Farm contractors spray terraces, orchards and flooded fields that a tractor can't enter. A farm-machinery brand wants to sell them an agricultural spraying drone: a battery-powered multirotor that carries liquid, made for the brand under contract.

Two people lift it off a pickup, and one person in gloves refills it and changes the battery between flights. It works all day in sun, dust and pesticide mist at 0 to 40 °C, lands hard at times, and is hosed down every evening. It must sense wires, trees and the ground on all sides, and refuse to start unless everything that unfolds is locked. The tank has to come out for rinsing without tools.

| Target | Value |
|---|---|
| Yearly volume | 30,000 |
| Factory cost with one battery | US$4,000 at most |
| Liquid carried | 40 L, 40 kg |
| Mass with battery, tank empty | 52 kg at most |
| Peak thrust over full take-off weight | 1.5 at least |
| Length and width in flight, rotor tips included | 3.5 m each at most |
| Packed for the road, rotor blades not counted | 1,250 x 1,050 x 1,050 mm at most |
| Spraying out a full tank, on one charge | 4 min at most |
| Drop size, changed in flight | 100 to 400 µm |
| Filler mouth above ground | 900 mm at most |
| Battery, lifted by one person | 15 kg at most |
| Remaining liquid shown to within | 1 L |
| One motor stopped, tank full | controlled landing |

The designer's answer:

## What 40 kg of liquid asks of the aircraft

At the mass target, take-off is 92 kg. My weight estimate is higher, so I size for 100 kg: 980 N, or 245 N at each of four lifting points. The load cases are:

- **Peak lift:** 420 N a point.
- **Hard landing at 3 g:** 3 x 980 / 4 = 735 N a leg.
- **One motor stopped:** the rest must still hold 980 N, level.

## Where rotors, tank and battery go

| Choice | Option | Result |
|---|---|---|
| Rotors | Eight 1,372 mm rotors in a ring | Hubs on a radius of 686 / sin 22.5° = 1,793 mm; 4.96 m across, too wide |
| | Four single rotors | Fit, but a stopped motor leaves one arm without lift |
| | **Four coaxial pairs** | 2.83 x 3.09 m, and every arm keeps a rotor |
| Battery | Flat under the tank | Its 156 mm lifts the filler from 812 to 968 mm, too high |
| | **Upright behind the tank** | Filler stays low; battery lifts straight out |
| Frame | Milled brackets and carbon plates | Machine time on each of 30,000 frames works against the price |
| | **Two castings joined by two extruded beams** | Little machining; tank hangs between the beams |
| Drops | Pressure nozzles | Drop size is tied to flow |
| | **Spinning discs** | Disc speed sets drop size separately |

The coaxial pair costs some efficiency, since the lower rotor works in the upper one's wash.

## Four arms that fold past each other

The deck climbs 12° toward the tail, so the rear hinges sit higher. The front arms fold back 123° on pins canted 10°, which drops them. The rear arms fold forward 135° on pins canted 16°, which raises them over the front ones. TPU clips on the beams hold the folded tubes.

Each arm is a carbon tube, 50 mm outside and 46 mm inside. Where it leaves the root fitting, peak lift bends it with 420 N x 0.615 m = 258 N m. Over a section modulus of 3,480 mm³ that is 74 MPa.

At the 12 mm hinge pin the moment is 420 x 0.735 = 309 N m. Over about 50 mm of height it becomes some 6 kN, shared by pin and latch hook. An over-centre lever draws the hook onto a 6 mm catch pin, and a nylon keeper holds the lever shut. A Hall switch under the hook reports the lock.

The beams are 36 x 80 mm. With 300 N m each at mid-length, and the tank's relief ignored, stress is 300,000 / 20,700 = 14 MPa. The 7 mm flanges are there for the M5 threads.

## Motors, bearings and battery current

A direct-drive outrunner avoids a gearbox. The bought stator and magnet set gives 48 rpm/V and 0.199 N m/A.

| For each rotor | Needed | Available |
|---|---|---|
| Torque, full hover | 46 A x 0.199 = 9.2 N m | 11 N m rated |
| Torque, peak | 9.2 x 420 / 245 = 15.8 N m | 18 N m |
| Speed, peak | 2,100 rpm | 2,200 rpm with blades |
| Axial pull on the bell | about 210 N | 350 N spring preload |

The bell therefore stays seated on its two 6805 bearings.

Hover takes 34 A a rotor from the pack. At peak this grows to 34 x (420 / 245)^1.5 = 76 A, or 610 A for all eight. The pack gives 600 A for 10 s, so the flight computer caps the total there. That still leaves about 1.65 times take-off weight.

The pack has 14 cells of 30 Ah. The cells weigh 14 x 0.75 = 10.5 kg, and the whole pack about 12.5 kg.

## Getting liquid below the lower rotor

The spray heads hang under the rear lower motors. A fixed hollow axle with a 17 mm bore carries the 10 mm hose and the wires down through each motor. The 84 mm disc turns at up to 12,000 rpm, a rim speed of 53 m/s.

Two magnetically coupled pumps need no shaft seal in the pesticide. At 8 L/min each, a valve of Kv 0.9 costs (0.48 / 0.9)² = 0.28 bar.

The tank rests on three 50 kg load cells. It slides 8 mm so that two shoes hook under the rear load plates, and the battery then blocks its way back.

## Materials and processes at 30,000 a year

| Pieces | Material | Process and what it asks |
|---|---|---|
| Frames, hinge seats, arm roots, motor mounts, leg sockets, controller cases, motor bells and bases | Aluminium A380 | Die casting; 1° draft on most walls, 3° where die halves shut on each other; bores and bearing seats cut afterwards |
| Side beams | 6061-T6 | Extruded, sawn, drilled |
| Landing hoops, crossbars | 6061-T6 tube | Hoops bent in one plane, then aged to T6, since hardened tube would crack at a 55 mm radius; bars sawn |
| Motor axle | 7075-T6 | Turned |
| Gussets, fan covers | 5052-H32 | Stamped flat |
| Hinge pin | 42CrMo4 | Headed, hardened, ground |
| Blades, pod shells, battery guides and handle | PA6-GF30 | Injection moulded |
| Nose and tail covers, radomes | ASA | Injection moulded |
| Tank; sump | HDPE | Blow moulded; injection moulded, then welded on |
| Pump volute, can and impeller | PPS-GF40 | Injection moulded |
| Battery case and lid | PC-ABS V0 | Injection moulded |
| Controller and module seals, feet | EPDM | Rubber moulded |

The price settles the blades too: they are moulded nylon, not carbon.

**Bought parts:** arm tubes, motor kits, bearings, cells, battery manager, load cells, flow meter, pump and atomizer motors, valves, cameras and radars. One radar stands on the nose and looks ahead and to the sides; the tank shades its view to the rear. The other lies under the rear crossbar and looks back, down, and up past the tail.

## Wires across a moving hinge

A power board under the battery socket feeds each controller through a fuse and 6 mm² wire. The model still names 60 A fuses, which must become 100 A: a 60 A fuse could blow at peak lift or under a lone motor, where it would carry 76 A. At that current the wire warms by about 1 K a second, so a landing within a minute adds some 60 K; its silicone insulation bears 180 °C. Each arm's harness crosses the hinge in a braided sleeve, with slack in the tube that is drawn out as the arm folds. The two controllers sit beside the pod, which keeps the phase leads to about 94 mm. The rear arms also carry the spray hose. A trunk in the left beam feeds the nose boards.

## Building it and looking after it

1. Join frames and beams; add hinge seats, load cells, battery guides and power board.
2. Fit the nose boards.
3. Hang the finished arms, and set pins and hooks.
4. Add gussets, landing gear and covers.
5. Lower in the tank with its pumps, then the battery.

To rinse the tank, lift out the battery, part two valved hose couplings and one M12 plug, slide the tank back and lift. The strainer unscrews from below. Two screws free the front cover.

## Check against the brief

- **Volume:** to be tested; the processes are chosen for it, but tooling capacity is open.
- **Cost:** not costed; a priced parts list has to show US$4,000 or less before you order tooling. Die castings, extruded beams, and moulded blades and covers serve it.
- **Liquid:** its weight is in the thrust budget; the 40 L is to be tested by filling.
- **Mass:** missed. Hover at 4 x 245 N means 100 kg, so about 60 kg empty against 52. 8 kg, and whatever the blade catches add, must come out of the castings and mouldings, with their strength worked out anew; carbon blades may have to help, at a higher price. Until then, the battery comes out before two people lift the rest: 60 - 12.5 = 47.5 kg. They carry it level or nose down, since only the battery bars the tank's way back.
- **Thrust ratio:** about 1.65 within the pack's limit, for 10 s; to be tested.
- **Flight size:** met, 2.83 x 3.09 m over the leaning rotors' tips, against 3.5 m each.
- **Packed size:** estimated at 1,130 x 920 x 925 mm; to be tested.
- **Spraying time:** 40 L at 16 L/min takes 2.5 min. The pack holds a full hover for 30 Ah x 0.8 / 284 A = 5 min. To be tested.
- **Drop size:** to be tested.
- **Filler:** met, 812 mm at the rim's high edge, against 900 mm.
- **Battery:** met, about 12.5 kg against 15 kg.
- **Liquid reading:** 1 kg is 0.7 % of the cells' joint range; to be tested in flight.
- **Motor stopped:** 210 + 210 + 280 + 280 N holds 980 N. Control is to be tested, and so is the lone motor's heat, at up to 76 A until touchdown. A 100 A fuse carries that, but the fuse's holder and the plugs of its feed have to be tested at 76 A too, since one that fails there drops the aircraft.
- **Tank out without tools:** met; couplings, plug and battery catch all work by hand.
- **Start lock:** missed in part. The four arm locks are sensed; the folding blades have neither lock nor sensor, and spinning swings them out. Each of the 16 blades needs a catch that locks it open and a sensor that blocks the start until it does; how to read that on a rotor has to be worked out, and it adds weight and cost.
- **All-round sensing, hard landings, hosing, heat, cold, sun, dust, pesticide mist, refilling and battery change in gloves:** to be tested.

The extra 8 kg is the main weakness, since it shortens every flight. The catch pin bends between the fork's cheeks: if the hook takes half of the 6 kN, lift puts nearly all of that on its lower cheek, and the pin's lower end sees about 2,400 N x 12 mm / 21 mm³ = 1,370 MPa. That is close to yield for steel of 50 HRC. An 8 mm pin, with hook and bores to suit, brings it to about 580 MPa; its fatigue life has to be worked out, and then it needs a pull test. Blade twist is estimated to run away above 2,700 rpm, against 2,100 rpm in use.

The model that follows has no blade catches, 100 A fuses, thicker catch pins or lighter parts yet. The catches, the fuses, the catch pin's strength, and the test of the fuse holders and plugs, hold up its release for any flight; the weight and the missing priced parts list hold up your order for tooling.

design.py (build123d, millimetres) builds the pieces and their assembly, and ends with product, the parts list, where each made piece names the folder of its shop programs. Its other words: bodies: what moves as one, the first standing still; joins: how the copies of a body hold; joints: a tree, each at 0 in the pose drawn; stops: copies that meet at the end of a range; followers: pushed along until they touch; order: each copy with the way it comes from, and how far; show: about six seconds of the product at work; bends: pressed aside as the other moves; carries: the load of its use; yearly: how many are made in a year; spec: the ratings, loads, sizes and flows of such a product; drives: what moves each axis; tools: tool points with their payload; balances: it walks, flies, swims or balances; harnesses: wires and cables with their ends, holds and runs, cut to length. Part 1 of 5:

FILE: design.py
"""Crop-spraying drone, 40 L: four folding arms, each with two coaxial rotors, a drop-in tank and two disc atomizers."""
import functools
import math
from collections import namedtuple

from build123d import *


X, Y, Z = Vector(1, 0, 0), Vector(0, 1, 0), Vector(0, 0, 1)
ADD, CUT, KEEP = Mode.ADD, Mode.SUBTRACT, Mode.INTERSECT
BOTH = (1, -1)
PITCH = {3: 0.5, 4: 0.7, 5: 0.8, 6: 1, 8: 1.25, 16: 1.5, 30: 2}  # ISO 261 threads: coarse to M8, fine above
DRAFT, SHUT_OFF = 1, 3  # of walls; of edges where a die's halves shut on each other

# Layout. The nose points to -y; the deck of frames and beams climbs toward the tail.
FRONT_MOTOR, FRONT_SWEEP, FRONT_RISE, FRONT_CANT, FRONT_FOLD = (855, -715, 520), -33, 0.6, -10, 123
REAR_MOTOR, REAR_SWEEP, REAR_RISE, REAR_CANT, REAR_FOLD = (815, 715, 580), 41, -1.7, 16, 135
ARM_LENGTH, MOTOR_LEAN = 735, 7
DECK_ORIGIN, DECK_SLOPE = (0, -265, 505), 12
ROTOR_TURN = {"front left": (56, -22), "front right": (-50, -35), "rear left": (-49, -36), "rear right": (1, 73)}  # upper, lower
BLADES_STOWED = {"front": (210, 220), "rear": (160, 130)}  # where the folded blades point, from the arm's direction

# Arm hinge: x along the arm from the pivot, y toward the side to which it folds
TUBE_D, TUBE_BORE, TUBE_SEAT_D, TUBE_SEAT_DEPTH, CABLE_WAY_D = 50, 46, 50.2, 90, 44
PIVOT_Y, PIVOT_D, PIVOT_HEAD_D, PIVOT_HEAD = 34, 12, 18, 3
BUSH_D, BUSH_LENGTH, BUSH_FLANGE_D, LUG_R, HINGE_PLAY = 14, 17, 20, 13.5, 0.2  # ISO 3547 flanged bush
FITTING_HALF, SPACER_T, COLLAR_D = 31, 1, 58
FORK_GAP, FORK_HALF = FITTING_HALF + SPACER_T + HINGE_PLAY / 2, 39
SEAT_BACK, SEAT_FLANGE, STOP_FACE, FORK_TIP, ROOT_END = -65, 7, -10, 16, 120
SEAT_PLAN = [(SEAT_BACK, -47, 0), (-20, -46, 8), (2, -28, 8), (FORK_TIP, 10, 10), (FORK_TIP, 47.5, 12), (SEAT_BACK, 49, 0)]
SEAT_BOLTS = [(y, z) for y in (-19, 19) for z in (-21, 21)]
SEAT_WAY_D, ROOT_RIBS, ROOT_GRID, ROOT_SCREW = 34, (36, 52, 68), 32.5, 96
CATCH_PIN, LEVER_PIN, HOOK_PIN, LATCH_PIN_D = (-28, -38), (38, -43.5), (66, -40), 6  # the hook pulls 4 past dead centre
LEVER_HALF, EAR_HALF, HOOK_HALF, HOOK_BACK, LATCH_OPEN = 10, 16, 22.5, -53, 70
LATCH_PRESS_D, STOP_WALL, BUFFER_HALF, BUFFER_SEAT, BUFFER_SQUEEZE = 5.97, (-31.5, -25), 20, 5, 1.2  # the buffer keeps about 1 kN on the hook
SENSOR_AT, SENSOR_SCREW, SENSOR_D, SENSOR_FOOT, LOCK_MAGNET, LOCK_GAP = (-20, 5), (-20, -4), 5, 3, (8, -47.5, 5), 1
KEEPER_AT, KEEPER_HALF, KEEPER_T, KEEPER_BARB, KEEPER_GRIP = 127, 6, 1.6, -44.5, 0.8
FRAME_WAY_D, BUNDLE_D, SEAL_LEAD, BUNG_LENGTH, BUNG_HOSE, TIE_MOUNT = 25, 15.4, 10.2, 8, 15, 4.5

# Motor pod: x along the arm from the rotor axis
MOUNT_HALF, MOUNT_FACE, MOUNT_PLATE, MOUNT_MOUTH = 29, 54, 7, -200
MOUNT_SIDE = [(MOUNT_MOUTH, FITTING_HALF, 0), (-78, FITTING_HALF, 6), (-50, MOUNT_FACE, 6), (38, MOUNT_FACE, 8), (58, 24, 12)]
MOUNT_WINDOW = [(-73, 26), (-47, MOUNT_FACE - MOUNT_PLATE), (37.5, MOUNT_FACE - MOUNT_PLATE), (54, 22.5)]
MOUNT_SCREWS, SHELL_SCREWS = (-172, -126), [(-52, 44), (-52, -44)]
POD_R, POD_BAND, POD_MOUTH_R, POD_HALF, POD_WALL, SHOULDER_END = 84, 36, 61, 70, 2.2, -96
ESC_FROM, ESC_TO, ESC_HALF, ESC_FLOOR, ESC_WALL, ESC_FIN_TOP, ESC_FINS = -194, -72, 33, 47.5, 2, 56, 12
ESC_SCREWS = [(x, z) for x in (-189, -104) for z in (-27, 27)]
ESC_BOARD, ESC_BOARD_AT, ESC_BOARD_HOLES, BOARD_T = (114, 59), (-133, 45), [(-21, 25), (18, 25), (29, -17), (-27, -25.5)], 1.6
ESC_SOCKETS, ESC_SIGNAL = {"U": 24.5, "V": 15.5, "W": 6.5, "VBAT": -15.5, "GND": -24.5}, -4.5  # across the board's end
SOCKET_LEG, SOCKET_LEG_D, SOCKET_AXIS, BULLET_D, BULLET_MOUTH, SIGNAL_D, SIGNAL_MOUTH = 51.5, 5, 8, 7, 11, 8, 17
HOT_SPOT, PAD_T, PAD_GAP = (-149, -113, -16, 19), 1.5, 1.1  # under the transistors

# Motor: z from the mount's face
MOTOR_SCREWS = [(x, y) for x in (-20.5, 20.5) for y in (-20.5, 20.5)]  # under the bell's vents
STATOR_D, STATOR_BORE, STATOR_FROM, STATOR_LENGTH, SLOTS, POLES = 100, 76, 19, 33, 36, 42
STATOR_TO = STATOR_FROM + STATOR_LENGTH
BASE_D, BASE_FLANGE, BASE_PILOT_D, LEAD_R, LEAD_OUTLET = 79, 4, 30, 45, 11
YOKE_D, YOKE_BORE, YOKE_FROM, BELL_FACE, FAN_D, FAN_TOP, FAN_COVER_T, FAN_VANES, HUB_TOP = 111, 107, 18, 57, 132, 64, 1.2, 18, 69
BEARING_D, BEARING_BORE, BEARING_W, BEARINGS_AT, BEARING_LAND_D = 37, 25, 7, (30, 60), 33  # 6805
AXLE_THREAD, AXLE_PITCH, AXLE_BORE, AXLE_COLLAR_D, AXLE_COLLAR, AXLE_TOP = 24, 1.5, 17, 28.6, 27, 92
AXLE_FROM, AXLE_THREAD_TO, AXLE_JOURNAL, AXLE_JOURNAL_TO, AXLE_POINT = 2, 17, 21, 77, 3
SPRING_HEIGHT, CIRCLIP_GROOVE_D, CIRCLIP_T = 3, 23.9, 1.2  # DIN 471
SPACER_D, SPACER_BORE, BEARING_FLOAT = 28, 25.3, 0.3
FAN_WINDOW = [(48, -13, 10), (48, 13, 10), (14, 23, 14), (-14, 23, 14), (-48, 13, 10), (-48, -13, 10), (-14, -23, 14), (14, -23, 14)]
ROTOR_D, BLADE_PIVOT, BLADE_EYE_D, BLADE_ROOT_T, WASHER_D, CLAMP_SCREW, CLAMP_T = 1372, 35, 32, 12, 28, 30, 5
BOLT_LENGTH, BOLT_THREAD, BOLT_KEY = 32, 10, 5  # M8, with an ISO 7380 head
SLEEVE_D, SLEEVE_BORE, WAVE_GAP, SHANK_SEAT = 12, 8.1, 0.8, 2.5
BLADE_FOLD = 110  # until it meets a post of the clamp
BLADE_PLANE = HUB_TOP + SPACER_T + BLADE_ROOT_T / 2
CLAMP_FACE = HUB_TOP + 2 * SPACER_T + BLADE_ROOT_T + WAVE_GAP
BLADE_ROWS = [  # from the pivot, leading edge, trailing edge, thickness, pitch angle, rise
    (8, 13, -13, 6.5, 0, 0), (35, 14, -15, 6.5, 4, 0), (75, 22, -34, 6.7, 15, 1), (125, 30, -58, 6.7, 19, 3), (185, 32, -64, 6.7, 17, 6), (265, 30, -58, 6.6, 14, 10),
    (355, 27, -49, 6.2, 12, 16), (450, 23, -39, 5.2, 10, 23), (530, 19, -32, 4.3, 8.5, 29), (590, 15, -27, 3.5, 7.5, 34.5), (630, 11.5, -24.5, 2.9, 7, 38),
    (ROTOR_D / 2 - BLADE_PIVOT, 9, -23, 2.5, 7, 40)]
BLADE_SECTION = [(0, 0), (0.06, 0.8), (0.24, 1), (0.5, 0.66), (0.78, 0.22), (1, 0)]  # shares of chord and thickness: thickest under the lift, so that it hardly twists

# Atomizer, in the pod's frame
NECK_TOP, NECK_END, NECK_GROOVE_D, NECK_COLLAR_D = -MOUNT_FACE - AXLE_TOP, -222, 26, 31
STALK_TOP, STALK_BOTTOM, STALK_HALF, STALK_WALL, ATOMIZER_X = -212, -318, 24, 2.5, -70
STALK_SIDE = [(21, STALK_TOP), (-24, STALK_TOP), (-70, -254), (-96, -300), (-96, STALK_BOTTOM), (18, STALK_BOTTOM), (24, -262)]
STALK_SCREWS = [(-38, -238), (-34, -308)]
STALK_COLLAR, STALK_SLIT, STALK_EAR, COLLAR_SCREWS = 18, 0.4, 6, [(s * 21.5, -203) for s in BOTH]
SPINNER_D, SPINNER_FACE = 48, -370
SPINNER_NECK, VALVE_NECK = 24, 12  # square necks
FEED_D, FEED_HEIGHT, FEED_BARB, DISC_D, DISC_AT, DISC_TEETH = 52, 22, (36, -11), 84, -400, ((39, 40), (31, 24))
HOSE_D, BARB_D, BARB_BORE, BARB_CREST_D, BARB_CREST, VALVE_TIPS = 10, 8, 6, 8.8, 2.5, (38, -12)  # hose 7 x 10
HOSE_END_D, CLIP_WIDTH, COUPLING_D, COUPLING_TIP = 10.7, 5, 10, 15

# Centre frame, in the deck's frame
BEAM_X, BEAM_W, BEAM_HALF, BEAM_FROM, BEAM_TO, BEAM_WEB, BEAM_FLANGE = 165, 36, 40, 66, 400, 2.5, 7
BEAM_PINS, FRAME_PINS, FRAME_PIN_D, FRAME_PIN_LENGTH = {"front": 88, "rear": 378}, {"front": (129, 40), "rear": (133, 480)}, 6, 12  # ISO 8752
BEAM_SCREWS = {end: [(BEAM_X + x, pin + y) for x in (-8.5, 8.5) for y in (-12, 12)] for end, pin in BEAM_PINS.items()}
FRAME_WALL, FRAME_PLATE, FRAME_PAD, FRAME_FRONT = 3.5, 4, 7, -62
FRAME_HALF = BEAM_HALF + FRAME_PLATE
FRONT_COLUMNS, REAR_COLUMNS = [(142, -56), (194, 47.5), (106, 13)], [(132, 408), (203, 410), (116, 538)]
BELLY_COLUMNS, TAIL_COLUMNS, NOSE_SCREWS = [(66, 0), (113, -56.5)], [(70, 624.6), (152, 603)], [(112, -46)]
NOSE_WINDOW, CROSS_WALLS, GUSSET_T = (40, 92, -30, -13), (4.5, 6), 3
GUSSET_PLAN = [(108, 546), (108, 533), (127, 533), (127, 400), (143, 384), (143, 357), (187, 357), (187, 396), (242, 424), (242, 432), (170, 518), (170, 546)]
LOAD_CELL_Y, LOAD_CELL_FRONT, LOAD_CELL_SCREWS, LOAD_CELL_LEAD, LOAD_CELL_GLAND = 300, -9, (-44, -32), -54, 9
LOAD_PLATE, SHOE_LAP, SHOE_WALL, SHOE_PLAY = (48, 20, 2.5), 8, 3, 0.4
SIDE_PLATE, SIDE_PLATE_Y, SIDE_PLATE_SCREWS = (50, 62, 1), 261.5, [(x, y) for x in (-19, 19) for y in (-24, 24)]
TANK_LEAD_Y, RADAR_LEAD, RADAR_LEAD_D = 335, (150, 566), 10
WALL_TIES, FLOOR_TIES = {"front": (521, 15), "rear": (521, 30)}, {"trunk": (148, 500), "antenna": (162, 490)}  # in the rear frame
ROOF_TIES, LEFT_ONLY = {"trunk": (112, 2), "tank": (120, -6), "atomizer": (128, -14), "antenna": (136, -22)}, ("tank",)  # in the front frame
CLIP_Y, CLIP_HALF, CLIP_SCREW, CLIP_FOOT, CLIP_JAW, CLIP_MOUTH, CLIP_LAND = {"front": -70, "rear": 58}, 13, 21, 4, 8.5, 39, 4

# Landing gear
LEG_D, LEG_WALL, LEG_BEND_R, LEG_LEAN, TRACK, SOLE, FEET_Y = 25, 2, 55, 6.5, 460, 4, (-278, 342)
HOOP_PATH = [(-313, 448), (-378, 145), (-345, 16.5), (-232, 16.5), (-133, 101), (171, 101), (268, 16.5), (438, 16.5), (245, 560)]
CROSSBAR_D, CROSSBAR_WALL, CROSSBAR_Z, CROSSBAR_SHORT = 16, 1.5, {"front": 280, "rear": 233}, 17
TEE_SLANT, TEE_HALF, TEE_REACH, TEE_BOLT = 6.2, 24, 48, 36
SOCKET_D, SOCKET_LENGTH, SOCKET_BOLT, SOCKET_FLANGE = 33, 58, 40, 5
LEG_SEAT_D, LEG_CORE_D = LEG_D + 0.1, LEG_D - 1.7
SOCKET_PLAN = {"front": [(96, 12), (134, -63), (170, -80), (204, -64), (197, 10), (209, 28), (206, 46), (185, 66), (185, 110), (145, 110), (142, 66)],
               "rear": [(124, 399), (213, 400), (213, 434), (180, 474), (187, 502), (187, 534), (150, 546), (106, 547), (108, 528), (128, 520)]}

# Nose and tail, in the deck's frame. A facet is a point and its outward normal; those off the middle stand on both sides.
COVER_WALL, COVER_EDGE, NOSE_SEAM, NOSE_FLOOR, NOSE_ROOF, NOSE_FACE = 2.5, 7, -185, -42.5, 100, -232
NOSE_FLANK = ((144, NOSE_SEAM, FRAME_HALF), (1, -0.06, 0.03))
NOSE_FACETS = [((0, -100, NOSE_ROOF), (0, 0, 1)), ((0, 0, NOSE_FLOOR), (0, 0, -1)), ((0, NOSE_FACE, 0), (0, -1, 0)), ((0, -26, FRAME_HALF), (0, 1, 0.05)),
               ((0, -178, NOSE_ROOF), (0, -0.06, 1)), ((0, -178, NOSE_FLOOR), (0, -0.15, -1)), ((0, NOSE_FACE, 52), (0, -1, -0.14)),
               (NOSE_FLANK[0], (1, -0.06, -0.14)), NOSE_FLANK, ((143, NOSE_SEAM, 88), (1, -0.08, 1))]
CHEEK_FACETS = [((140, -182, FRAME_HALF), (1, -0.45, 0.08)), ((178, -95, FRAME_HALF), (1, 0.6, 0.08)), ((176, -95, 66), (1, 0, 1.2)),
                ((0, -32, FRAME_HALF), (0, 1, 0.05)), ((0, -178, 0), (0, -1, 0)), ((0, 0, 96), (0, 0, 1)), ((0, 0, 20), (0, 0, -1))]
EAR_PLAN, EAR_FLOOR = [(120, -170), (146, -168), (177, -97), (164, -74), (120, -74)], -24
NOSE_TIE = (152, -128)  # a screw on each side joins top and bottom into a box
COVER_FILLET = COVER_WALL / 2  # of inside corners
COVER_LAP, COMPASS_SIZE, COMPASS_Z = 4, (30, 22, 8), 72
PLINTH_PLAN, STEREO_AT, STEREO_BASE, LENS_D = [(-84, -178), (84, -178), (70, -36), (-70, -36)], (-164, 114), 132, 16
LAMP_AT, LAMP_SIZE, FRONT_SCREWS = (108, 77), (54, 26), (108, -31)
BELLY_AT, BELLY_SIZE, BELLY_DEPTH, BELLY_SCREWS, CAMERA_AT = -146, (166, 64), 24, [(-40, -163), (40, -163)], (-176, -91)
AERIAL_AT, AERIAL_LENGTH = (114, -104), 112
RADAR_AT, REAR_RADAR_AT, RADAR_D, RADAR_BAND, RADOME_HEIGHT, RADAR_SCREW_R = (0, -389, 604), (96, 160), 110, 24, 122, 30
GATE_RELIEF_D, GATE_RELIEF = 10, 1  # in the radar stay, over the scar of the radome's gate
TAIL_PLAN, TAIL_ROOF, TAIL_NOTCH, ANTENNA_AT = [(182, 549), (182, 589), (139, 636)], 70, (44, 604), (150, 279, 697)
MAIN_BOARD, MAIN_BOARD_Z, STANDOFF = (236, 100), 37, 12
MAIN_BOARD_HOLES = [(x, y) for x in (-113, 0, 113) for y in (-45, -7)]
MODULE_BOARD, MODULES_AT, RADIO_AT, MODULE_HEIGHT, MODULE_MOUTH = (80, 50), [(-75, 24), (75, 24)], (0, 24), 12, 8.5
MODULE_HOLES = [(x, y) for x in (-36, 36) for y in (-21, 21)]
RADIO_SIZE, RADIO_HOLES = (54, 46), [(-22, -16), (22, 16)]

# Tank, in the deck's frame
TANK_WALL, TANK_EDGE, TANK_BLEND, TANK_SEAT, TANK_FLOOR, RIDGE = 3, 14, 3, 56, 268, 258
SLOPE = math.tan(math.radians(DECK_SLOPE))
TANK_TOP_FACETS = [((0, 0, TANK_SEAT), (0, 0, -1)), ((209, RIDGE, 0), (1, -0.02, 0)), ((209, RIDGE, 0), (1, 0.04, 0)), ((209, RIDGE, 88), (1, 0, -1)),
                   ((209, RIDGE, 176), (1, 0, 0.8)), ((0, RIDGE, 207), (0, SLOPE, 1)), ((0, RIDGE, 207), (0, -0.13, 1)), ((0, 84, 184), (0, -0.62, 1)),
                   ((0, -22, 0), (0, -1, 0)), ((112, -22, 0), (1, -0.95, 0)), ((0, 357, TANK_SEAT), (0, 1, -SLOPE))]
TANK_WELL_FACETS = [((0, 0, 100), (0, 0, 1)), ((141, RIDGE, 0), (1, -0.02, 0)), ((141, RIDGE, 0), (1, 0.04, 0)), ((0, 12.5, 0), (0, -1, 0)), ((88, 10, 0), (1, -0.8, 0)),
                    ((0, 10, -168), (0, -0.72, -1)), ((0, 345, TANK_SEAT), (0, 1, -SLOPE)), ((141, 110, -195), (1, -0.6, -0.8))]
TANK_SADDLE = [(-36, 172), (36, 172), (104, 240), (-104, 240)]
NICHE_HALF, NICHE_TOP, NICHE_BACK, NICHE_R, NICHE_RIM = 33, 96, 2, 4, 7
TANK_PANEL, TANK_PANEL_DEPTH = [(-270, -62), (-62, -62), (-30, -135), (-85, -215), (-270, -215)], 2.5  # from the ridge
FILLER_AT, FILLER_LEAN, FILLER_D, FILLER_HEIGHT = (130, RIDGE, 207), 8, 102, 40
SUMP_Y, PUMP_Z, SUMP_HALF, SUMP_FLOOR, SUMP_WALL, OUTLET_D = -4, 230, (22, 30), 198, 3.5, 25
DRAIN_D, DRAIN_FACE, INSERT_D, INSERT_LENGTH = 30, 188, 5, 8

# Pump: z along its axis from the middle of the sump
PUMP_SCREWS = [(x, y) for x in (-22, 22) for y in (-22, 22)]
PORT_FACE, PORT_D, VOLUTE_TOP, VOLUTE_R, PUMP_OUTLET, CAN_FLANGE, CAN_TOP, PUMP_END = 34, 18, 50, 22, (44, 12, 43), 3, 72, 138
IMPELLER_DISC, IMPELLER_WAIST, IMPELLER_TOP, SPINDLE_COLLAR = 45, 56, CAN_TOP - 5.3, 42.8
IMPELLER_VANE = [(7, 0), (14, 1.5, 6), (18.1, 5.3), (18.7, 3.3), (14.8, -0.3, 8), (7, -2)]  # swept back
CARRIER_Y, CARRIER_SCREWS, TANK_BOARD_Z, METER_Y = 64, (214, 246), 312, 76
PUMP_PLUGS, PUMP_PLUG_Y, LEAD_HEIGHT = {"J1": (-5, 5.6), "J2": (-22, 4.3), "J3": (22, 4.3), "J4": (9.5, 3.9)}, -9, 3  # each plug's x and its cable's diameter

# Battery: from the middle of its underside
BATTERY_AT, BATTERY_HALF, BATTERY_HEIGHT, BATTERY_WALL, BATTERY_RIM, LID_HEIGHT = (0, 160, 390), (116, 78), 270, 3, 4, 22
CELL, CELLS, PLUG_Y, RAIL = (15, 144, 236), 14, 130, (-5, 45)
LID_SCREWS, TERMINAL_X, CELL_PAD, CATCH, LID_VENT = [(x, y) for x in (-120.5, 120.5) for y in (-62, 62)], 58, (120, 120, 10), 2, (84, 50)
GUIDE_SCREWS, BAY_HALF = [(180, 612), (180, 574)], 126
POWER_BOARD, POWER_BOARD_AT, POWER_BOARD_T, POST_X, POST_D = (290, 56), (0, 302, 602), 3.2, 18, 8
SOCKET_AT, SOCKET_SIZE, SOCKET_SHOULDER, SOCKET_RIM, SOCKET_FOOT = (0, BATTERY_AT[1] + PLUG_Y - POWER_BOARD_AT[1]), (66, 28, 54), 48.5, 5.5, 4
TRAY_FLOOR, TAIL_APRON = POWER_BOARD_AT[2] + POWER_BOARD_T + SOCKET_SHOULDER + 2, [(107.5, 532), (107.5, 546.3), (174, 546.3), (174, 551)]
SOCKET_SCREWS = [(x, y) for x in (-42, 42) for y in (-22, -2)]
POWER_BOARD_HOLES = [*SOCKET_SCREWS, (-140, 0), (140, 0), (-88, 23), (88, 23)]


# ---------------------------------------------------------------- frames

def sin(degrees):
    return math.sin(math.radians(degrees))


def cos(degrees):
    return math.cos(math.radians(degrees))


def tan(degrees):
    return math.tan(math.radians(degrees))


def point(frame, *at):
    return (frame * Pos(Vector(*at))).position


def way(frame, along):
    return point(frame, along) - frame.position


def facing(at, along, x=None):
    """A place whose z axis points along."""
    return Plane(Vector(at), x_dir=x, z_dir=Vector(along)).location


Arm = namedtuple("Arm", "name end side hinge pod flip fold")


def arm_at(end, side, motor, sweep, rise, cant, fold):
    motor = Vector(side * motor[0], *motor[1:])
    along = Vector(side * cos(sweep) * cos(rise), sin(sweep) * cos(rise), sin(rise))
    stow = Vector(side * abs(sin(sweep)), -math.copysign(cos(sweep), sweep), 0)
    flip = 1 if along.cross(stow).Z > 0 else -1
    up = along.cross(stow) * flip
    hinge = facing(motor - along * ARM_LENGTH, (up * cos(cant) - stow * sin(cant)) * flip, along)
    pod = facing(motor, up * cos(MOTOR_LEAN) - stow * sin(MOTOR_LEAN), along)
    return Arm(f"{end} {'left' if side > 0 else 'right'}", end, side, hinge, pod, flip, fold)


WORLD = Location()
DECK = Pos(DECK_ORIGIN) * Rot(DECK_SLOPE, 0, 0)
LEVEL = DECK.inverse()  # the level frame, seen from the deck
ARMS = [arm_at("front", side, FRONT_MOTOR, FRONT_SWEEP, FRONT_RISE, FRONT_CANT, FRONT_FOLD) for side in BOTH]
ARMS += [arm_at("rear", side, REAR_MOTOR, REAR_SWEEP, REAR_RISE, REAR_CANT, REAR_FOLD) for side in BOTH]
LEFT_ARM = {arm.end: arm for arm in ARMS if arm.side > 0}
HOOPS = {side: facing((side * TRACK / 2, 0, 0), (cos(LEG_LEAN), 0, side * sin(LEG_LEAN)), Y) for side in BOTH}
LEGS = {"front": (Vector(HOOP_PATH[0]), Vector(HOOP_PATH[1])), "rear": (Vector(HOOP_PATH[-1]), Vector(HOOP_PATH[-2]))}
FILLER = Pos(FILLER_AT) * Rot(0, FILLER_LEAN, 0)
BULKHEAD = Pos(0, FRAME_FRONT, -BEAM_HALF) * Rot(90 - DRAFT, 0, 0) * Pos(0, BEAM_HALF + MAIN_BOARD_Z, 0)  # the front frame's face
ESC_SEAT = facing((*ESC_BOARD_AT, 0), -Y, X)


def leg_top(end, side):
    """At the end of a hoop, z down the leg, x in the hoop's plane."""
    top, knee = LEGS[end]
    return HOOPS[side] * facing(top, knee - top, Z.cross(knee - top))


def tee_point(end):
    top, knee = LEGS[end]
    return top + (knee - top) * ((CROSSBAR_Z[end] / cos(LEG_LEAN) - top.Y) / (knee.Y - top.Y))


def tee_place(end, side):
    """Where a crossbar meets a leg, x along the bar."""
    up = -way(leg_top(end, side), Z)
    return facing(point(HOOPS[side], tee_point(end)), (0, up.Y, up.Z), X * -side)


def clip_place(arm):
    """On the beam's web, x out to the folded tube, z along it; and how far away the tube lies."""
    folded = arm.hinge * Pos(0, PIVOT_Y) * Rot(0, 0, arm.fold) * Pos(0, -PIVOT_Y)
    along = way(folded, X)
    tube = folded.position + along * ((CLIP_Y[arm.end] - folded.position.Y) / along.Y)
    along = Vector(0, along.Y, along.Z).normalized()
    beam = point(DECK, arm.side * (BEAM_X + BEAM_W / 2), 0, 0)
    beam += way(DECK, Y) * ((tube - beam).dot(along) / way(DECK, Y).dot(along))
    place = facing(beam, along * arm.side, X * arm.side)
    reach = point(place.inverse(), tube)
    return place, (round(reach.X, 1), round(reach.Y, 1))


# ---------------------------------------------------------------- sketches and features

Drilled = namedtuple("Drilled", "at along d depth kind", defaults=["plain"])  # kind: plain, pointed (blind), reamed, seat (blind, reamed), tapped (through) or blind (tapped)


def drilled_in(frame, at, along, *sizes):
    return Drilled(point(frame, at), way(frame, along), *sizes)


def rect(a0, a1, b0, b1):
    return [(a0, b0), (a1, b0), (a1, b1), (a0, b1)]


def centred(width, height, at=(0, 0)):
    return rect(at[0] - width / 2, at[0] + width / 2, at[1] - height / 2, at[1] + height / 2)


def left_and_right(half):
    return [*half, *((-p[0], *p[1:]) for p in reversed(half))]


def above_and_below(half):
    return [*half, *((p[0], -p[1], *p[2:]) for p in reversed(half))]


def circle_of(count, radius, start=0):
    return [(radius * cos(start + 360 * k / count), radius * sin(start + 360 * k / count)) for k in range(count)]


def corner(before, at, after, radius):
    """Start, middle and end of the arc that rounds a corner."""
    u, v = (before - at).normalized(), (after - at).normalized()
    half = math.acos(u.dot(v)) / 2
    return at + u * (radius / math.tan(half)), at + (u + v).normalized() * (radius / math.sin(half) - radius), at + v * (radius / math.tan(half))


def sketch(points, height=0, r=0, inset=0, axis="z", least_r=0.3):
    """A polygon across an axis, its corners rounded by r (or by a point's third number), its sides moved in by inset (one number, or one a side)."""
    n, flat = len(points), [Vector(p[0], p[1]) for p in points]
    turn = math.copysign(1, sum(flat[k - 1].cross(flat[k]).Z for k in range(n)))
    insets = inset if isinstance(inset, list) else [inset] * n
    normals = [Z.cross(flat[(k + 1) % n] - flat[k]).normalized() * turn for k in range(n)]
    moved, radii = [], []
    for k in range(n):
        a, b, da, db = normals[k - 1], normals[k], insets[k - 1], insets[k]
        bend, radius = a.cross(b).Z, points[k][2] if len(points[k]) > 2 else r
        p = flat[k] + Vector(da * b.Y - db * a.Y, db * a.X - da * b.X) / bend
        moved.append({"z": Vector(p.X, p.Y, height), "y": Vector(p.X, height, p.Y), "x": Vector(height, p.X, p.Y)}[axis])
        radii.append(radius and max(radius - min(da, db) * math.copysign(1, bend * turn), least_r))
    arcs = [corner(moved[k - 1], moved[k], moved[(k + 1) % n], radii[k]) if radii[k] else (moved[k],) for k in range(n)]
    edges = []
    for k in range(n):
        edges += [Edge.make_three_point_arc(*arcs[k])] if radii[k] else []
        edges += [Edge.make_line(arcs[k][-1], arcs[(k + 1) % n][0])]
    return Face(Wire(edges))


def block(points, start, end, r=0, draft=0, inset=0, axis="z", least_r=0.3):
    """A sketch drawn from start to end along an axis, leaning in by the draft."""
    insets, drafts = (v if isinstance(v, list) else [v] * len(points) for v in (inset, draft))
    far = [i + abs(end - start) * tan(d) for i, d in zip(insets, drafts)]
    return Solid.make_loft([sketch(points, h, r, i, axis, least_r).outer_wire() for h, i in ((start, insets), (end, far))], ruled=True)


def rounded(body, radius, toward):
    """The body, with the rim of its last face that way rounded."""
    return body.fillet(radius, body.faces().sort_by(Axis((0, 0, 0), toward))[-1].edges())


def rod(at, along, d, length, draft=0):
    plane = Plane(Vector(at), z_dir=Vector(along))
    return Solid.make_cone(d / 2, d / 2 - length * tan(draft), length, plane) if draft else Solid.make_cylinder(d / 2, length, plane)


def spun(profile):
    return Solid.revolve(sketch(profile, axis="y"), 360, Axis.Z)


def faceted(facets, edge, inset=0, groove=None):
    """The body inside the facets, its edges rounded."""
    body = Solid.make_box(2000, 2000, 2000, Plane((-1000, -1000, -1000)))
    for at, normal in facets:
        for side in BOTH if normal[0] else (1,):
            out = Vector(side * normal[0], *normal[1:]).normalized()
            body = body.split(Plane(Vector(side * at[0], *at[1:]) - out * edge, z_dir=out), Keep.BOTTOM)
    return (body - groove if groove else body).solid().offset_3d([], edge - inset, kind=Kind.ARC)


def pad(*sizes, **more):
    add(block(*sizes, **more))


def pocket(*sizes, **more):
    add(block(*sizes, **more), mode=CUT)


def dished(radius, points, start, end, **more):
    """A pocket whose floor runs into its walls with a radius."""
    add(rounded(block(points, start, end, **more), radius, Z * (end - start)), mode=CUT)


def blend_in(part, bodies, radius):
    """Adds bodies to a part, and rounds the inside corners in which they meet it."""
    before = part.part
    add(bodies)
    fillet(new_edges(before, *bodies, combined=part.part), radius)


def pad_both_ways(points, half, r=0, draft=DRAFT, axis="z", middle=0):
    add([block(points, middle, middle + side * half, r, draft, axis=axis) for side in BOTH])


def boss(*sizes):
    add(rod(*sizes))


def bore(*sizes):
    add(rod(*sizes), mode=CUT)


def turned(profile, mode=ADD):
    """Revolves a profile of (radius, z)."""
    revolve(sketch(profile, axis="y"), Axis.Z, mode=mode)


def drill(holes):
    cutters = []
    for h in holes:
        core = [(h.d / 2 - PITCH[h.d] / 2, h.depth), (h.d / 2 - PITCH[h.d] / 2, h.depth + 3 * PITCH[h.d])] if h.kind == "blind" else []
        profile = [(0, -0.5), (h.d / 2, -0.5), (h.d / 2, h.depth), *core]
        cutters.append(facing(h.at, h.along) * spun([*profile, (0, profile[-1][1] + 0.3 * h.d * (h.kind in ("pointed", "seat")))]))
    add(cutters, mode=CUT)


def ring(outer, inner, start, end):
    with BuildPart() as part:
        turned(rect(inner / 2, outer / 2, start, end))
    return part.part


def bare_board(outline, holes, thickness=BOARD_T, terminals=()):
    with BuildPart() as part:
        extrude(sketch(outline, r=1), thickness, dir=Z)
        add([rod(at, Z, d, thickness) for d, spots in ((3.2, holes), *terminals) for at in spots], mode=CUT)
    return part.part


# ---------------------------------------------------------------- arm hinge and latch

STOP_FOOT = Pos(SEAT_BACK + SEAT_FLANGE - 1, STOP_WALL[0])
SENSOR_SEAT = STOP_FOOT * Rot(0, 0, DRAFT) * STOP_FOOT.inverse()  # leans with the stop wall's outer face
SEAT_HOLES = [*(Drilled((SEAT_BACK, y, z), X, 6.6, SEAT_FLANGE + 1) for y, z in SEAT_BOLTS),
              Drilled((0, PIVOT_Y, FORK_HALF), -Z, PIVOT_D, 2 * FORK_HALF + 1, "reamed"),
              *(Drilled((*CATCH_PIN, s * FORK_HALF), Z * -s, LATCH_PRESS_D, 10, "reamed") for s in BOTH),
              drilled_in(SENSOR_SEAT, (SENSOR_AT[0], STOP_WALL[0], SENSOR_AT[1]), Y, SENSOR_D, 7),
              drilled_in(SENSOR_SEAT, (SENSOR_SCREW[0], STOP_WALL[0], SENSOR_SCREW[1]), Y, 3, 7, "tapped")]
FORK_SLOT, LUG_ROOM = rect(STOP_FACE, FORK_TIP + 1, -60, 60), (-LUG_R - 1.5, 12)


def make_hinge_seat(cast=False):
    """The fork in which an arm swings; open on one side for the hose."""
    floor = SEAT_BACK + SEAT_FLANGE
    with BuildPart() as part:
        extrude(sketch(SEAT_PLAN), FORK_HALF, both=True)
        pocket(centred(140, 2 * FORK_GAP - 0.6), FORK_TIP + 1, floor, draft=0.7, axis="x")
        pad(rect(*STOP_WALL, -34, 34), floor - 1, STOP_FACE, draft=DRAFT, axis="x")  # the wall on which the open arm stops
        pocket(rect(-35, -20, -BUFFER_HALF - 1, BUFFER_HALF + 1), STOP_FACE, STOP_FACE - BUFFER_SEAT, draft=5, axis="x")
        for side in BOTH:
            for plan in (rect(-58, -39, -38, -2), rect(-58, -39, 2, 39), rect(-35, -14, -28, -2), rect(-35, -14, 2, 39)):
                pocket(plan, side * FORK_HALF, side * (FORK_HALF - 3), r=3, draft=5)
        bore((floor + 1, 0, 0), -X, SEAT_WAY_D + 1, SEAT_FLANGE + 2, 3)
        pocket(centred(140, 2 * FORK_GAP + 3), FORK_TIP, FORK_TIP - 4, draft=30, axis="x")  # leads the root in
        if not cast:
            pocket(FORK_SLOT, -FORK_GAP, FORK_GAP)
            pocket(rect(LUG_ROOM[1], 70, -FORK_GAP, FORK_GAP), LUG_ROOM[0], STOP_FACE, r=8, axis="x")
            drill(SEAT_HOLES)
    return part.part


ROOT_HOLES = [Drilled((0, PIVOT_Y, FITTING_HALF), -Z, BUSH_D, 2 * FITTING_HALF + 1, "reamed"),
              Drilled((*LEVER_PIN, EAR_HALF), -Z, LATCH_PRESS_D, 2 * EAR_HALF + 1, "reamed"),
              *(Drilled((ROOT_SCREW, 0, s * FITTING_HALF), Z * -s, 5, 8, "tapped") for s in BOTH)]


def tube_seat(mouth, inward, length, cast):
    """The cored way through a fitting, and the bored seat of the arm tube."""
    bore((mouth, 0, 0), inward, TUBE_SEAT_D - 1.2, TUBE_SEAT_DEPTH - 0.5, 0.6)
    bore((mouth, 0, 0), inward, CABLE_WAY_D + 2, length, 0.6)
    if not cast:
        bore((mouth, 0, 0), inward, TUBE_SEAT_D, TUBE_SEAT_DEPTH)
        bore((mouth, 0, 0), inward, TUBE_SEAT_D + 1, 1, 45)


def make_arm_root(cast=False):
    """The ribbed fitting on the inner end of an arm tube."""
    lug = FITTING_HALF + 0.4 * cast
    with BuildPart() as part:
        boss((STOP_FACE, 0, 0), X, COLLAR_D, ROOT_END - STOP_FACE)
        pad_both_ways([(STOP_FACE - 2, -31, 0), (20, -31, 2), (20, 31, 2), (STOP_FACE - 2, 31, 0)], FITTING_HALF)
        for x in ROOT_RIBS:
            pad_both_ways(rect(x - 2.2, x + 2.2, -31, 3), FITTING_HALF, r=1)
        pad_both_ways(rect(15, ROOT_RIBS[-1] + 3, 0, ROOT_GRID), FITTING_HALF, r=2)
        add([block(rect(x0, x1, side * z0, side * z1), ROOT_GRID + 1, 10, r=2, draft=2, axis="y") - rod((0, 0, 0), X, COLLAR_D + 0.4, 80)
             for x0, x1 in ((18.5, 42), (44.5, 67.5)) for z0, z1 in ((1, 13.6), (15.6, 28.6)) for side in BOTH], mode=CUT)
        pad_both_ways(rect(15, ROOT_SCREW + 7, -7, 7), FITTING_HALF, r=5)
        pad_both_ways([(24, -20, 0), (31, -50.5, 6), (45, -50.5, 6), (54, -20, 0)], EAR_HALF)  # ears of the latch lever
        add(block(rect(21, 58, -LEVER_HALF - 0.5, LEVER_HALF + 0.5), -52, -25, draft=0.7, axis="y") - rod((0, 0, 0), X, COLLAR_D, 60), mode=CUT)
        split(bisect_by=Plane.YZ.offset(STOP_FACE))
        add([rod((0, PIVOT_Y, 0), Z * side, 2 * LUG_R, lug, DRAFT) for side in BOTH])
        pocket(rect(-25, 20.6, -25.5, 25.5), STOP_FACE, 15, r=3, draft=1.5, axis="x")
        tube_seat(ROOT_END, -X, ROOT_END - 15, cast)
        for side in BOTH:
            bore((0, PIVOT_Y, side * lug), Z * -side, BUSH_D - 1, lug, DRAFT)
            bore((11, 24.5, side * lug), Z * -side, 5.4, lug, DRAFT)
        if not cast:
            drill(ROOT_HOLES)
    return part.part


PIN_LENGTH, PIN_D, PIN_WASHER_T = 2 * FORK_HALF, PIVOT_D - 0.04, 1.6
PIN_PROFILE = [(0, -PIN_LENGTH), (PIN_D / 2 - 0.7, -PIN_LENGTH), (PIN_D / 2, 1.2 - PIN_LENGTH), (PIN_D / 2, 0), (PIVOT_HEAD_D / 2, 0),
               (PIVOT_HEAD_D / 2, PIVOT_HEAD - 0.6), (PIVOT_HEAD_D / 2 - 0.6, PIVOT_HEAD), (0, PIVOT_HEAD)]
PIN_HOLES = [Drilled((0, 0, -PIN_LENGTH), Z, 6, 14, "blind")]


def make_hinge_pin():
    with BuildPart() as part:
        turned(PIN_PROFILE)
        drill(PIN_HOLES)
    return part.part


def make_pin_washer():
    return ring(18, 6.4, 0, PIN_WASHER_T)  # ISO 7093 M6


def make_hinge_bush():
    """z from the root's face."""
    r, end = BUSH_D / 2 + 0.02, SPACER_T - BUSH_LENGTH
    with BuildPart() as part:
        turned([(PIVOT_D / 2, end), (r - 0.3, end), (r, end + 0.6), (r, 0), (BUSH_FLANGE_D / 2, 0), (BUSH_FLANGE_D / 2, SPACER_T), (PIVOT_D / 2, SPACER_T, 0.8)])
    return part.part


LEVER_HOLES = [Drilled((*at, LEVER_HALF), -Z, LATCH_PIN_D + 0.1, 2 * LEVER_HALF + 1, "reamed") for at in (LEVER_PIN, HOOK_PIN)]


def make_latch_lever(cast=False):
    """Its heel lies on the root's collar, past dead centre."""
    with BuildPart() as part:
        pad_both_ways([(31.5, -50, 6), (76, -48, 20), (112, -41, 20), (152, -47, 2), (153, -41, 2), (119, -35, 2), (116, -COLLAR_D / 2, 1), (106, -COLLAR_D / 2, 1),
                       (100, -33, 2), (60, -33.8, 10), (31.5, -37, 6)], LEVER_HALF, draft=1.5)
        for side in BOTH:
            for plan in (rect(45, 59, -45.5, -38.5), [(74, -44), (98, -40.5), (98, -37), (74, -37.5)], rect(104, 115, -38, -33)):
                pocket(plan, side * LEVER_HALF, side * 2, r=1.2, draft=3)
            for at in (LEVER_PIN, HOOK_PIN):
                bore((*at, side * LEVER_HALF), Z * -side, 5, LEVER_HALF, 3)
        if not cast:
            drill(LEVER_HOLES)
    return part.part


HOOK_HOLES = [Drilled((*HOOK_PIN, HOOK_HALF + 0.5), -Z, LATCH_PRESS_D, 2 * HOOK_HALF + 2, "reamed")]
HOOK_MOUTH = [(CATCH_PIN[0] - 2, CATCH_PIN[1] + 2.3), (CATCH_PIN[0], CATCH_PIN[1] - 3.1), (CATCH_PIN[0] + 9, CATCH_PIN[1] - 3.1), (CATCH_PIN[0] + 16, -28), (CATCH_PIN[0] - 2.3, -28)]


def make_latch_hook(cast=False):
    """A channel whose two cheeks hook behind the seat's catch pin."""
    with BuildPart() as part:
        extrude(sketch([(-40, HOOK_BACK, 0), (75, HOOK_BACK, 0), (74, -33.5, 6), (-32, -33.5, 2), (-39.6, -39, 3)]), 30, both=True)
        add(block(rect(-50, 90, -HOOK_HALF - 0.3, HOOK_HALF + 0.3), HOOK_BACK, -30, draft=1.5, axis="y"), mode=KEEP)
        gap = EAR_HALF + 1.2
        pocket(rect(-50, 90, -gap, gap), -30, HOOK_BACK + 3, draft=1.5, axis="y")
        pocket(rect(24, 90, -gap, gap), -30, HOOK_BACK - 1, draft=1.5, axis="y")
        for side in BOTH:
            bore((CATCH_PIN[0] + 0.1, CATCH_PIN[1], side * EAR_HALF), Z * side, LATCH_PIN_D + 0.2, 8, -DRAFT)
        pocket(HOOK_MOUTH, -30, 30)
        boss(LOCK_MAGNET, -Y, 7, LOCK_MAGNET[1] - HOOK_BACK - 2, -3)
        bore(LOCK_MAGNET, -Y, 3.25, 2, 2)
        if not cast:
            drill(HOOK_HOLES)
    return part.part


def make_latch_buffer():
    """Drawn free: the root squeezes it, and it holds the lever past dead centre."""
    with BuildPart() as part:
        pad_both_ways(rect(STOP_FACE - BUFFER_SEAT, STOP_FACE + BUFFER_SQUEEZE, -BUFFER_HALF, BUFFER_HALF), 2.4, r=0.5, axis="y", middle=sum(STOP_WALL) / 2)
    return part.part


def make_lock_magnet():
    with BuildPart() as part:
        turned(rect(0, 1.5, 0, 2))
    return part.part


def make_lock_sensor():
    """Its tip lies under the hook's back, which lifts with the lever: 90 mT when shut, 35 mT at 7 degrees, 20 mT at dead centre."""
    (x, z), wall, tip = SENSOR_AT, STOP_WALL[0], point(SENSOR_SEAT.inverse(), Vector(LOCK_MAGNET) + Vector(3, LOCK_GAP))
    with BuildPart() as part:
        pad(rect(x - 4, x + 8, SENSOR_SCREW[1] - 4, z + 4), wall, wall - SENSOR_FOOT, axis="y")
        pad([(x - 4, wall), (x + 8, wall), (x + 10, wall - 6), (tip.X, tip.Y + 6, 1), (tip.X, tip.Y, 1), (x - 4, tip.Y, 3)], z - 4, z + 4)
        boss((x, wall, z), Y, SENSOR_D - 0.1, 6)
        bore((SENSOR_SCREW[0], wall, SENSOR_SCREW[1]), -Y, 3.4, SENSOR_FOOT)
    return part.part


def make_latch_keeper():
    """A collar on the tube. Its two fingers snap over the shut lever and let it go at about 20 N, whatever the buffer's squeeze."""
    face = LEVER_HALF + 0.3
    with BuildPart() as part:
        add([rod((KEEPER_AT, 0, 0), X * side, TUBE_D + 2 * KEEPER_T, KEEPER_HALF, DRAFT) for side in BOTH])
        for side in BOTH:
            finger = [(-22, face), (KEEPER_BARB + 0.5, face), (KEEPER_BARB - 1, face - 0.5 - KEEPER_GRIP), (KEEPER_BARB - 5, face + 0.6), (KEEPER_BARB - 5, face + KEEPER_T), (-21, face + KEEPER_T)]
            pad_both_ways([(y, side * z) for y, z in finger], KEEPER_HALF, axis="x", middle=KEEPER_AT)
        add([rod((KEEPER_AT, 0, 0), X * side, TUBE_D + 0.1, KEEPER_HALF, -DRAFT) for side in BOTH], mode=CUT)
    return part.part


def make_cable_seal():
    """A grommet in the frame's wall behind the hinge seat; z from the wall's middle."""
    with BuildPart() as part:
        turned(above_and_below([(BUNDLE_D / 2, FRAME_PAD / 2 + 2), (FRAME_WAY_D / 2 + 1, FRAME_PAD / 2 + 2), (FRAME_WAY_D / 2 + 2, FRAME_PAD / 2), (FRAME_WAY_D / 2, FRAME_PAD / 2)]))
        bore((SEAL_LEAD, 0, -FRAME_PAD), Z, 2.2, 2 * FRAME_PAD)
    return part.part


def make_lead_grommet():
    """In the rear frame's floor, for the radar's lead; z from the floor's middle."""
    r = RADAR_LEAD_D / 2
    with BuildPart() as part:
        turned(above_and_below([(r - 1.5, FRAME_PLATE / 2 + 1.5), (r + 1, FRAME_PLATE / 2 + 1.5), (r + 2, FRAME_PLATE / 2), (r, FRAME_PLATE / 2)]))
    return part.part


def make_cable_bung():
    """Closes the tube's outer end round harness and hose."""
    with BuildPart() as part:
        boss((0, 0, 0), -Z, TUBE_BORE + 0.8, BUNG_LENGTH, DRAFT)
        bore((0, 0, -BUNG_LENGTH), Z, TUBE_BORE - 5, BUNG_LENGTH - 3, DRAFT)
        add([rod((x, 0, 0), -Z, d + 5, BUNG_LENGTH, DRAFT) for x, d in ((0, BUNDLE_D), (BUNG_HOSE, HOSE_D))])
        add([rod((x, 0, 0), -Z, d, BUNG_LENGTH, -DRAFT) for x, d in ((0, BUNDLE_D), (BUNG_HOSE, HOSE_D - 0.3))], mode=CUT)
    return part.part


def make_edge_bush():
    """Lines the mount's hole where hose and wires enter the lower axle; z from the mount's face."""
    r = BASE_PILOT_D / 2
    with BuildPart() as part:
        turned([(AXLE_BORE / 2, -2), (r + 0.3, -2), (r + 0.4, -MOUNT_PLATE), (r + 2.5, -MOUNT_PLATE), (r + 2.5, -MOUNT_PLATE - 2), (r - 2, -MOUNT_PLATE - 2)])
    return part.part


def make_tie_mount():
    """x along the cable."""
    with BuildPart() as part:
        pad(centred(10, 10), 0, TIE_MOUNT, r=1)
        pocket(rect(-2.5, 2.5, -6, 6), 1, 3)
    return part.part


def make_arm_tube(arm):
    """Carbon tube; the holes at its two ends set the lean of the motors."""
    pod = arm.hinge.inverse() * arm.pod
    with BuildPart() as part:
        with BuildSketch(Plane.YZ.offset(ROOT_END - TUBE_SEAT_DEPTH)):
            Circle(TUBE_D / 2)
            Circle(TUBE_BORE / 2, mode=CUT)
        extrude(amount=ARM_LENGTH + MOUNT_MOUTH - ROOT_END + 2 * TUBE_SEAT_DEPTH)
        drill([Drilled((ROOT_SCREW, 0, 30), -Z, 5.2, 60), *(drilled_in(pod, (x, 0, 30), -Z, 5.2, 60) for x in MOUNT_SCREWS)])
    return part.part


def arm_clip(end):
    """Holds a folded arm beside the tank."""
    x, y = clip_place(LEFT_ARM[end])[1]
    stem = [(2, -14), (x, y - 14), (x, y + 14), (2, 14)]
    with BuildPart() as part:
        for side in BOTH:
            boss((x, y, 0), Z * side, TUBE_D + 2 * CLIP_JAW, CLIP_HALF, DRAFT)
        pad_both_ways(stem, CLIP_HALF)
        pad(rect(0, CLIP_FOOT, -CLIP_SCREW - 7, CLIP_SCREW + 7), -CLIP_HALF, CLIP_HALF)
        for side in BOTH:
            bore((x, y, 0), Z * side, TUBE_D, CLIP_HALF, -3)
            pocket([(x + u, y + v) for u, v in above_and_below([(8, CLIP_MOUTH / 2), (18, CLIP_MOUTH / 2), (36, 28)])], 0, side * CLIP_HALF, draft=-DRAFT)
            add(block(stem, side * CLIP_HALF, side * 2, 5, DRAFT, [3.5, 3.5, 3.5, 2]) - rod((x, y, -20), Z, TUBE_D + 7, 40) - rod((x, y, 0), Z * side, TUBE_D + 2 * CLIP_JAW, CLIP_HALF + 1, DRAFT), mode=CUT)
        drill([Drilled((0, s * CLIP_SCREW, 0), X, 4.5, CLIP_FOOT) for s in BOTH])
    return part.part


def make_front_arm_clip():
    return arm_clip("front")


def make_rear_arm_clip():
    return arm_clip("rear")


# ---------------------------------------------------------------- motor pod

MOUNT_PROFILE = [*MOUNT_SIDE, (58.6, 0, 0), *above_and_below(MOUNT_SIDE)[len(MOUNT_SIDE):]]
MOUNT_HOLES = [hole for s in BOTH for hole in (
    *(Drilled((x, y, s * MOUNT_FACE), Z * -s, 5, MOUNT_PLATE + 2, "tapped") for x, y in MOTOR_SCREWS),
    *(Drilled((x, 0, s * FITTING_HALF), Z * -s, 5, 8, "tapped") for x in MOUNT_SCREWS),
    *(Drilled((x, s * MOUNT_HALF, z), Y * -s, 3, 7, "blind") for x, z in ESC_SCREWS),
    *(Drilled((x, s * MOUNT_HALF, z), Y * -s, 4, 10, "blind") for x, z in SHELL_SCREWS))]


def make_motor_mount(cast=False):
    """A socket for the tube and a ring that carries a motor above and below."""
    with BuildPart() as part:
        extrude(sketch(MOUNT_PROFILE, axis="y"), MOUNT_HALF, both=True)
        for side in BOTH:
            pocket(above_and_below(MOUNT_WINDOW), side * MOUNT_HALF, 0, r=5, draft=DRAFT, inset=-0.5, axis="y")
            for x0, x1, floor in ((-197, -166, 11), (-164, -137, 11), (-135, -108.5, 11), (-106.5, -95, 7), (-92, -79, 7)):
                pocket(rect(x0, x1, -28.4, 28.4), side * MOUNT_HALF, side * floor, r=2, draft=3, axis="y")
            add([rod((x, 0, z), Y * side, d, MOUNT_HALF, DRAFT) for spots, d in ((SHELL_SCREWS, 9), (ESC_SCREWS, 7.6)) for x, z in spots])
            bore((0, 0, side * MOUNT_FACE), Z * -side, BASE_PILOT_D + 0.4, MOUNT_PLATE + 2, 2)
        add([rod((MOUNT_MOUTH, 0, 0), X, COLLAR_D - 1, TUBE_SEAT_DEPTH + 3), rod((MOUNT_MOUTH, 0, 0), X, TUBE_D, 124)])
        tube_seat(MOUNT_MOUTH, X, 130, cast)
        if not cast:
            drill(MOUNT_HOLES)
    return part.part

def pod_skin(inset=0):
    """Half of the barrel round the mount, with the shoulder over the controller's end."""
    over = 10
    rim = POD_MOUTH_R - over * (POD_R - POD_MOUTH_R) / (POD_HALF - POD_BAND)
    profile = above_and_below([(0, POD_HALF + over, 0), (rim, POD_HALF + over, 0), (POD_R, POD_BAND, 14)])
    shoulder = block(rect(-120, -40, -37, 37), 0, 54 - inset, r=6, draft=1.5, inset=inset, axis="y")
    with BuildPart() as skin:
        revolve(sketch(profile, inset=[0, inset, inset, inset, 0, 0], axis="y"), Axis.Z, 180)
        if inset:
            add(rounded(shoulder, POD_WALL / 2, Y))
        else:
            blend_in(skin, [shoulder], POD_WALL / 2)
    return skin.part


def shoulder_mouth():
    return block(rect(-140, SHOULDER_END, -50, 50), 0, 60, draft=-SHUT_OFF, axis="y")


def make_pod_shell():
    with BuildPart() as part:
        add(pod_skin())
        add(pod_skin(POD_WALL), mode=CUT)
        for x, z in SHELL_SCREWS:
            blend_in(part, (rod((x, MOUNT_HALF, z), Y, 12, 50, -DRAFT) & pod_skin(POD_WALL / 2)).solids(), POD_WALL / 2)
            bore((x, MOUNT_HALF + POD_WALL, z), Y, 8.2, 50, -DRAFT)
            bore((x, MOUNT_HALF, z), Y, 4.5, 3)
        for side in BOTH:
            turned([(0, side * (POD_HALF - 4)), (POD_MOUTH_R - 6, side * (POD_HALF - 4)), (POD_MOUTH_R + 18, side * (POD_HALF + 12)), (0, side * (POD_HALF + 12))], CUT)
        add(shoulder_mouth(), mode=CUT)
    return part.part


ESC_CASE_HOLES = [*(Drilled((x, ESC_FLOOR + ESC_WALL, z), -Y, 3.4, 22) for x, z in ESC_SCREWS),
                  *(drilled_in(ESC_SEAT, (x, y, 0), -Z, 3, 5.5, "blind") for x, y in ESC_BOARD_HOLES)]
ESC_PLAN = rect(ESC_FROM, ESC_TO, -ESC_HALF, ESC_HALF)


def controller_windows():
    return [block(centred(12, width, (x, 0)), MOUNT_HALF, ESC_BOARD_AT[1], draft=SHUT_OFF, axis="y") for x, width in ((ESC_TO, 60), (ESC_FROM, 20))]


def make_controller_case(cast=False):
    """A finned tray in which the board is potted; the sockets look out of one end and the light out of the other."""
    top = ESC_FLOOR + ESC_WALL
    with BuildPart() as part:
        pad(ESC_PLAN, MOUNT_HALF, top, r=4, draft=DRAFT, axis="y")
        pocket(ESC_PLAN, MOUNT_HALF, ESC_FLOOR, r=4, draft=2, inset=ESC_WALL + 0.5, axis="y")
        add(controller_windows(), mode=CUT)
        for x, z in ESC_SCREWS:
            pad(centred(7, 7.5, (x, z + math.copysign(0.7, z))), ESC_FLOOR + 1, MOUNT_HALF, r=2.5, draft=DRAFT, axis="y")
        add([block(centred(2.6, 60, (-177 + 6 * k, 0)), top - 1, ESC_FIN_TOP, r=0.8, draft=2, axis="y") for k in range(ESC_FINS)])
        for x, y in ESC_BOARD_HOLES:
            boss(point(ESC_SEAT, x, y, 0), Y, 7, 3.5, -3)
            boss(point(ESC_SEAT, x, y, -3.5), Y, 7.4, ESC_FIN_TOP - ESC_BOARD_AT[1] - 4, 3)
        pad(rect(*HOT_SPOT), ESC_FLOOR + 1, ESC_BOARD_AT[1] + PAD_GAP, r=2, draft=3, axis="y")
        if not cast:
            drill(ESC_CASE_HOLES)
    return part.part


def make_thermal_pad():
    """Drawn free: the board's screws squeeze it by a quarter."""
    with BuildPart() as part:
        pad(rect(*HOT_SPOT), ESC_BOARD_AT[1], ESC_BOARD_AT[1] + PAD_T, inset=1, axis="y")
    return part.part


def controller_outline():
    """Notched round the bosses of the case's screws."""
    (w, h), waist = (size / 2 for size in ESC_BOARD), 23
    first, second = sorted({x - ESC_BOARD_AT[0] for x, _ in ESC_SCREWS})
    return above_and_below([(-w, waist), (first + 4.5, waist), (first + 4.5, h), (second - 4.5, h), (second - 4.5, waist), (second + 4.5, waist), (second + 4.5, h), (w, h)])


def make_controller_board():
    return bare_board(controller_outline(), ESC_BOARD_HOLES, terminals=[(SOCKET_LEG_D + 0.2, [(SOCKET_LEG, y) for y in ESC_SOCKETS.values()])])


def make_bullet_socket():
    """For a 5.5 mm bullet plug; z from the board's underside."""
    with BuildPart() as part:
        turned([(0, -0.8), (SOCKET_LEG_D / 2, -0.8), (SOCKET_LEG_D / 2, BOARD_T), (3.2, BOARD_T), (3.2, SOCKET_AXIS), (0, SOCKET_AXIS)])
        boss((BULLET_MOUTH, 0, SOCKET_AXIS), -X, BULLET_D, BULLET_MOUTH + 3.5)
        bore((BULLET_MOUTH, 0, SOCKET_AXIS), -X, 5.5, 10)
    return part.part


def make_signal_socket():
    """M8 to IEC 61076-2-104; z from the board's underside."""
    with BuildPart() as part:
        pad(centred(9, 10), BOARD_T, SOCKET_AXIS + 5, r=1)
        boss((0, 0, SOCKET_AXIS), X, SIGNAL_D, SIGNAL_MOUTH)
        bore((SIGNAL_MOUTH, 0, SOCKET_AXIS), -X, 6, 7)
    return part.part


def make_controller_seal():
    """Fills the case's window round the sockets, and dams the potting. Drawn free."""
    with BuildPart() as part:
        add(controller_windows()[0] & block(centred(200, 200), ESC_TO - 3.5, ESC_TO, axis="x"))
        add([rod(point(ESC_SEAT, SOCKET_LEG, y, SOCKET_AXIS), X, 0.95 * d, 12) for y, d in [(ESC_SIGNAL, SIGNAL_D), *((y, BULLET_D) for y in ESC_SOCKETS.values())]], mode=CUT)
    return part.part


def make_arm_light():
    with BuildPart() as part:
        pad(centred(20, 58), 0, 15, r=4, draft=4)
        fillet(part.edges().group_by(Axis.Z)[-1], 2.5)
        dished(1, centred(20, 58), 0, 13, r=4.5, draft=4, inset=2)
    return part.part


# ---------------------------------------------------------------- motor and rotor

BASE_HOLES = [Drilled((x, y, 0), Z, 5.5, BASE_FLANGE + 1) for x, y in MOTOR_SCREWS]


def make_motor_base(cast=False):
    """Carries the stator on its rim and the axle in its middle."""
    seat, shoulder = STATOR_BORE / 2 - 0.02, AXLE_COLLAR
    rim = [(seat + 0.9, STATOR_FROM + 0.4), (seat + 0.3, STATOR_TO)] if cast else [(seat, STATOR_FROM), (seat, STATOR_TO - 0.5), (seat - 0.5, STATOR_TO)]
    middle = [(10.8, shoulder + 0.4), (10.2, -2)] if cast else [(BEARING_BORE / 2, shoulder), (BEARING_BORE / 2, AXLE_JOURNAL - 1), (AXLE_THREAD / 2, AXLE_JOURNAL - 1), (AXLE_THREAD / 2, -2)]
    with BuildPart() as part:
        turned([(BASE_PILOT_D / 2 - 0.1, -2), (BASE_PILOT_D / 2, 0), (BASE_D / 2, 0), (BASE_D / 2 - 0.3, rim[0][1]), *rim, (35.8, STATOR_TO), (35, BASE_FLANGE, 1.5),
                (16.5, BASE_FLANGE, 1.5), (16, shoulder - 3), (14.3, shoulder - 1.5), (14.25, middle[0][1]), *middle])
        if not cast:
            drill(BASE_HOLES)
    return part.part
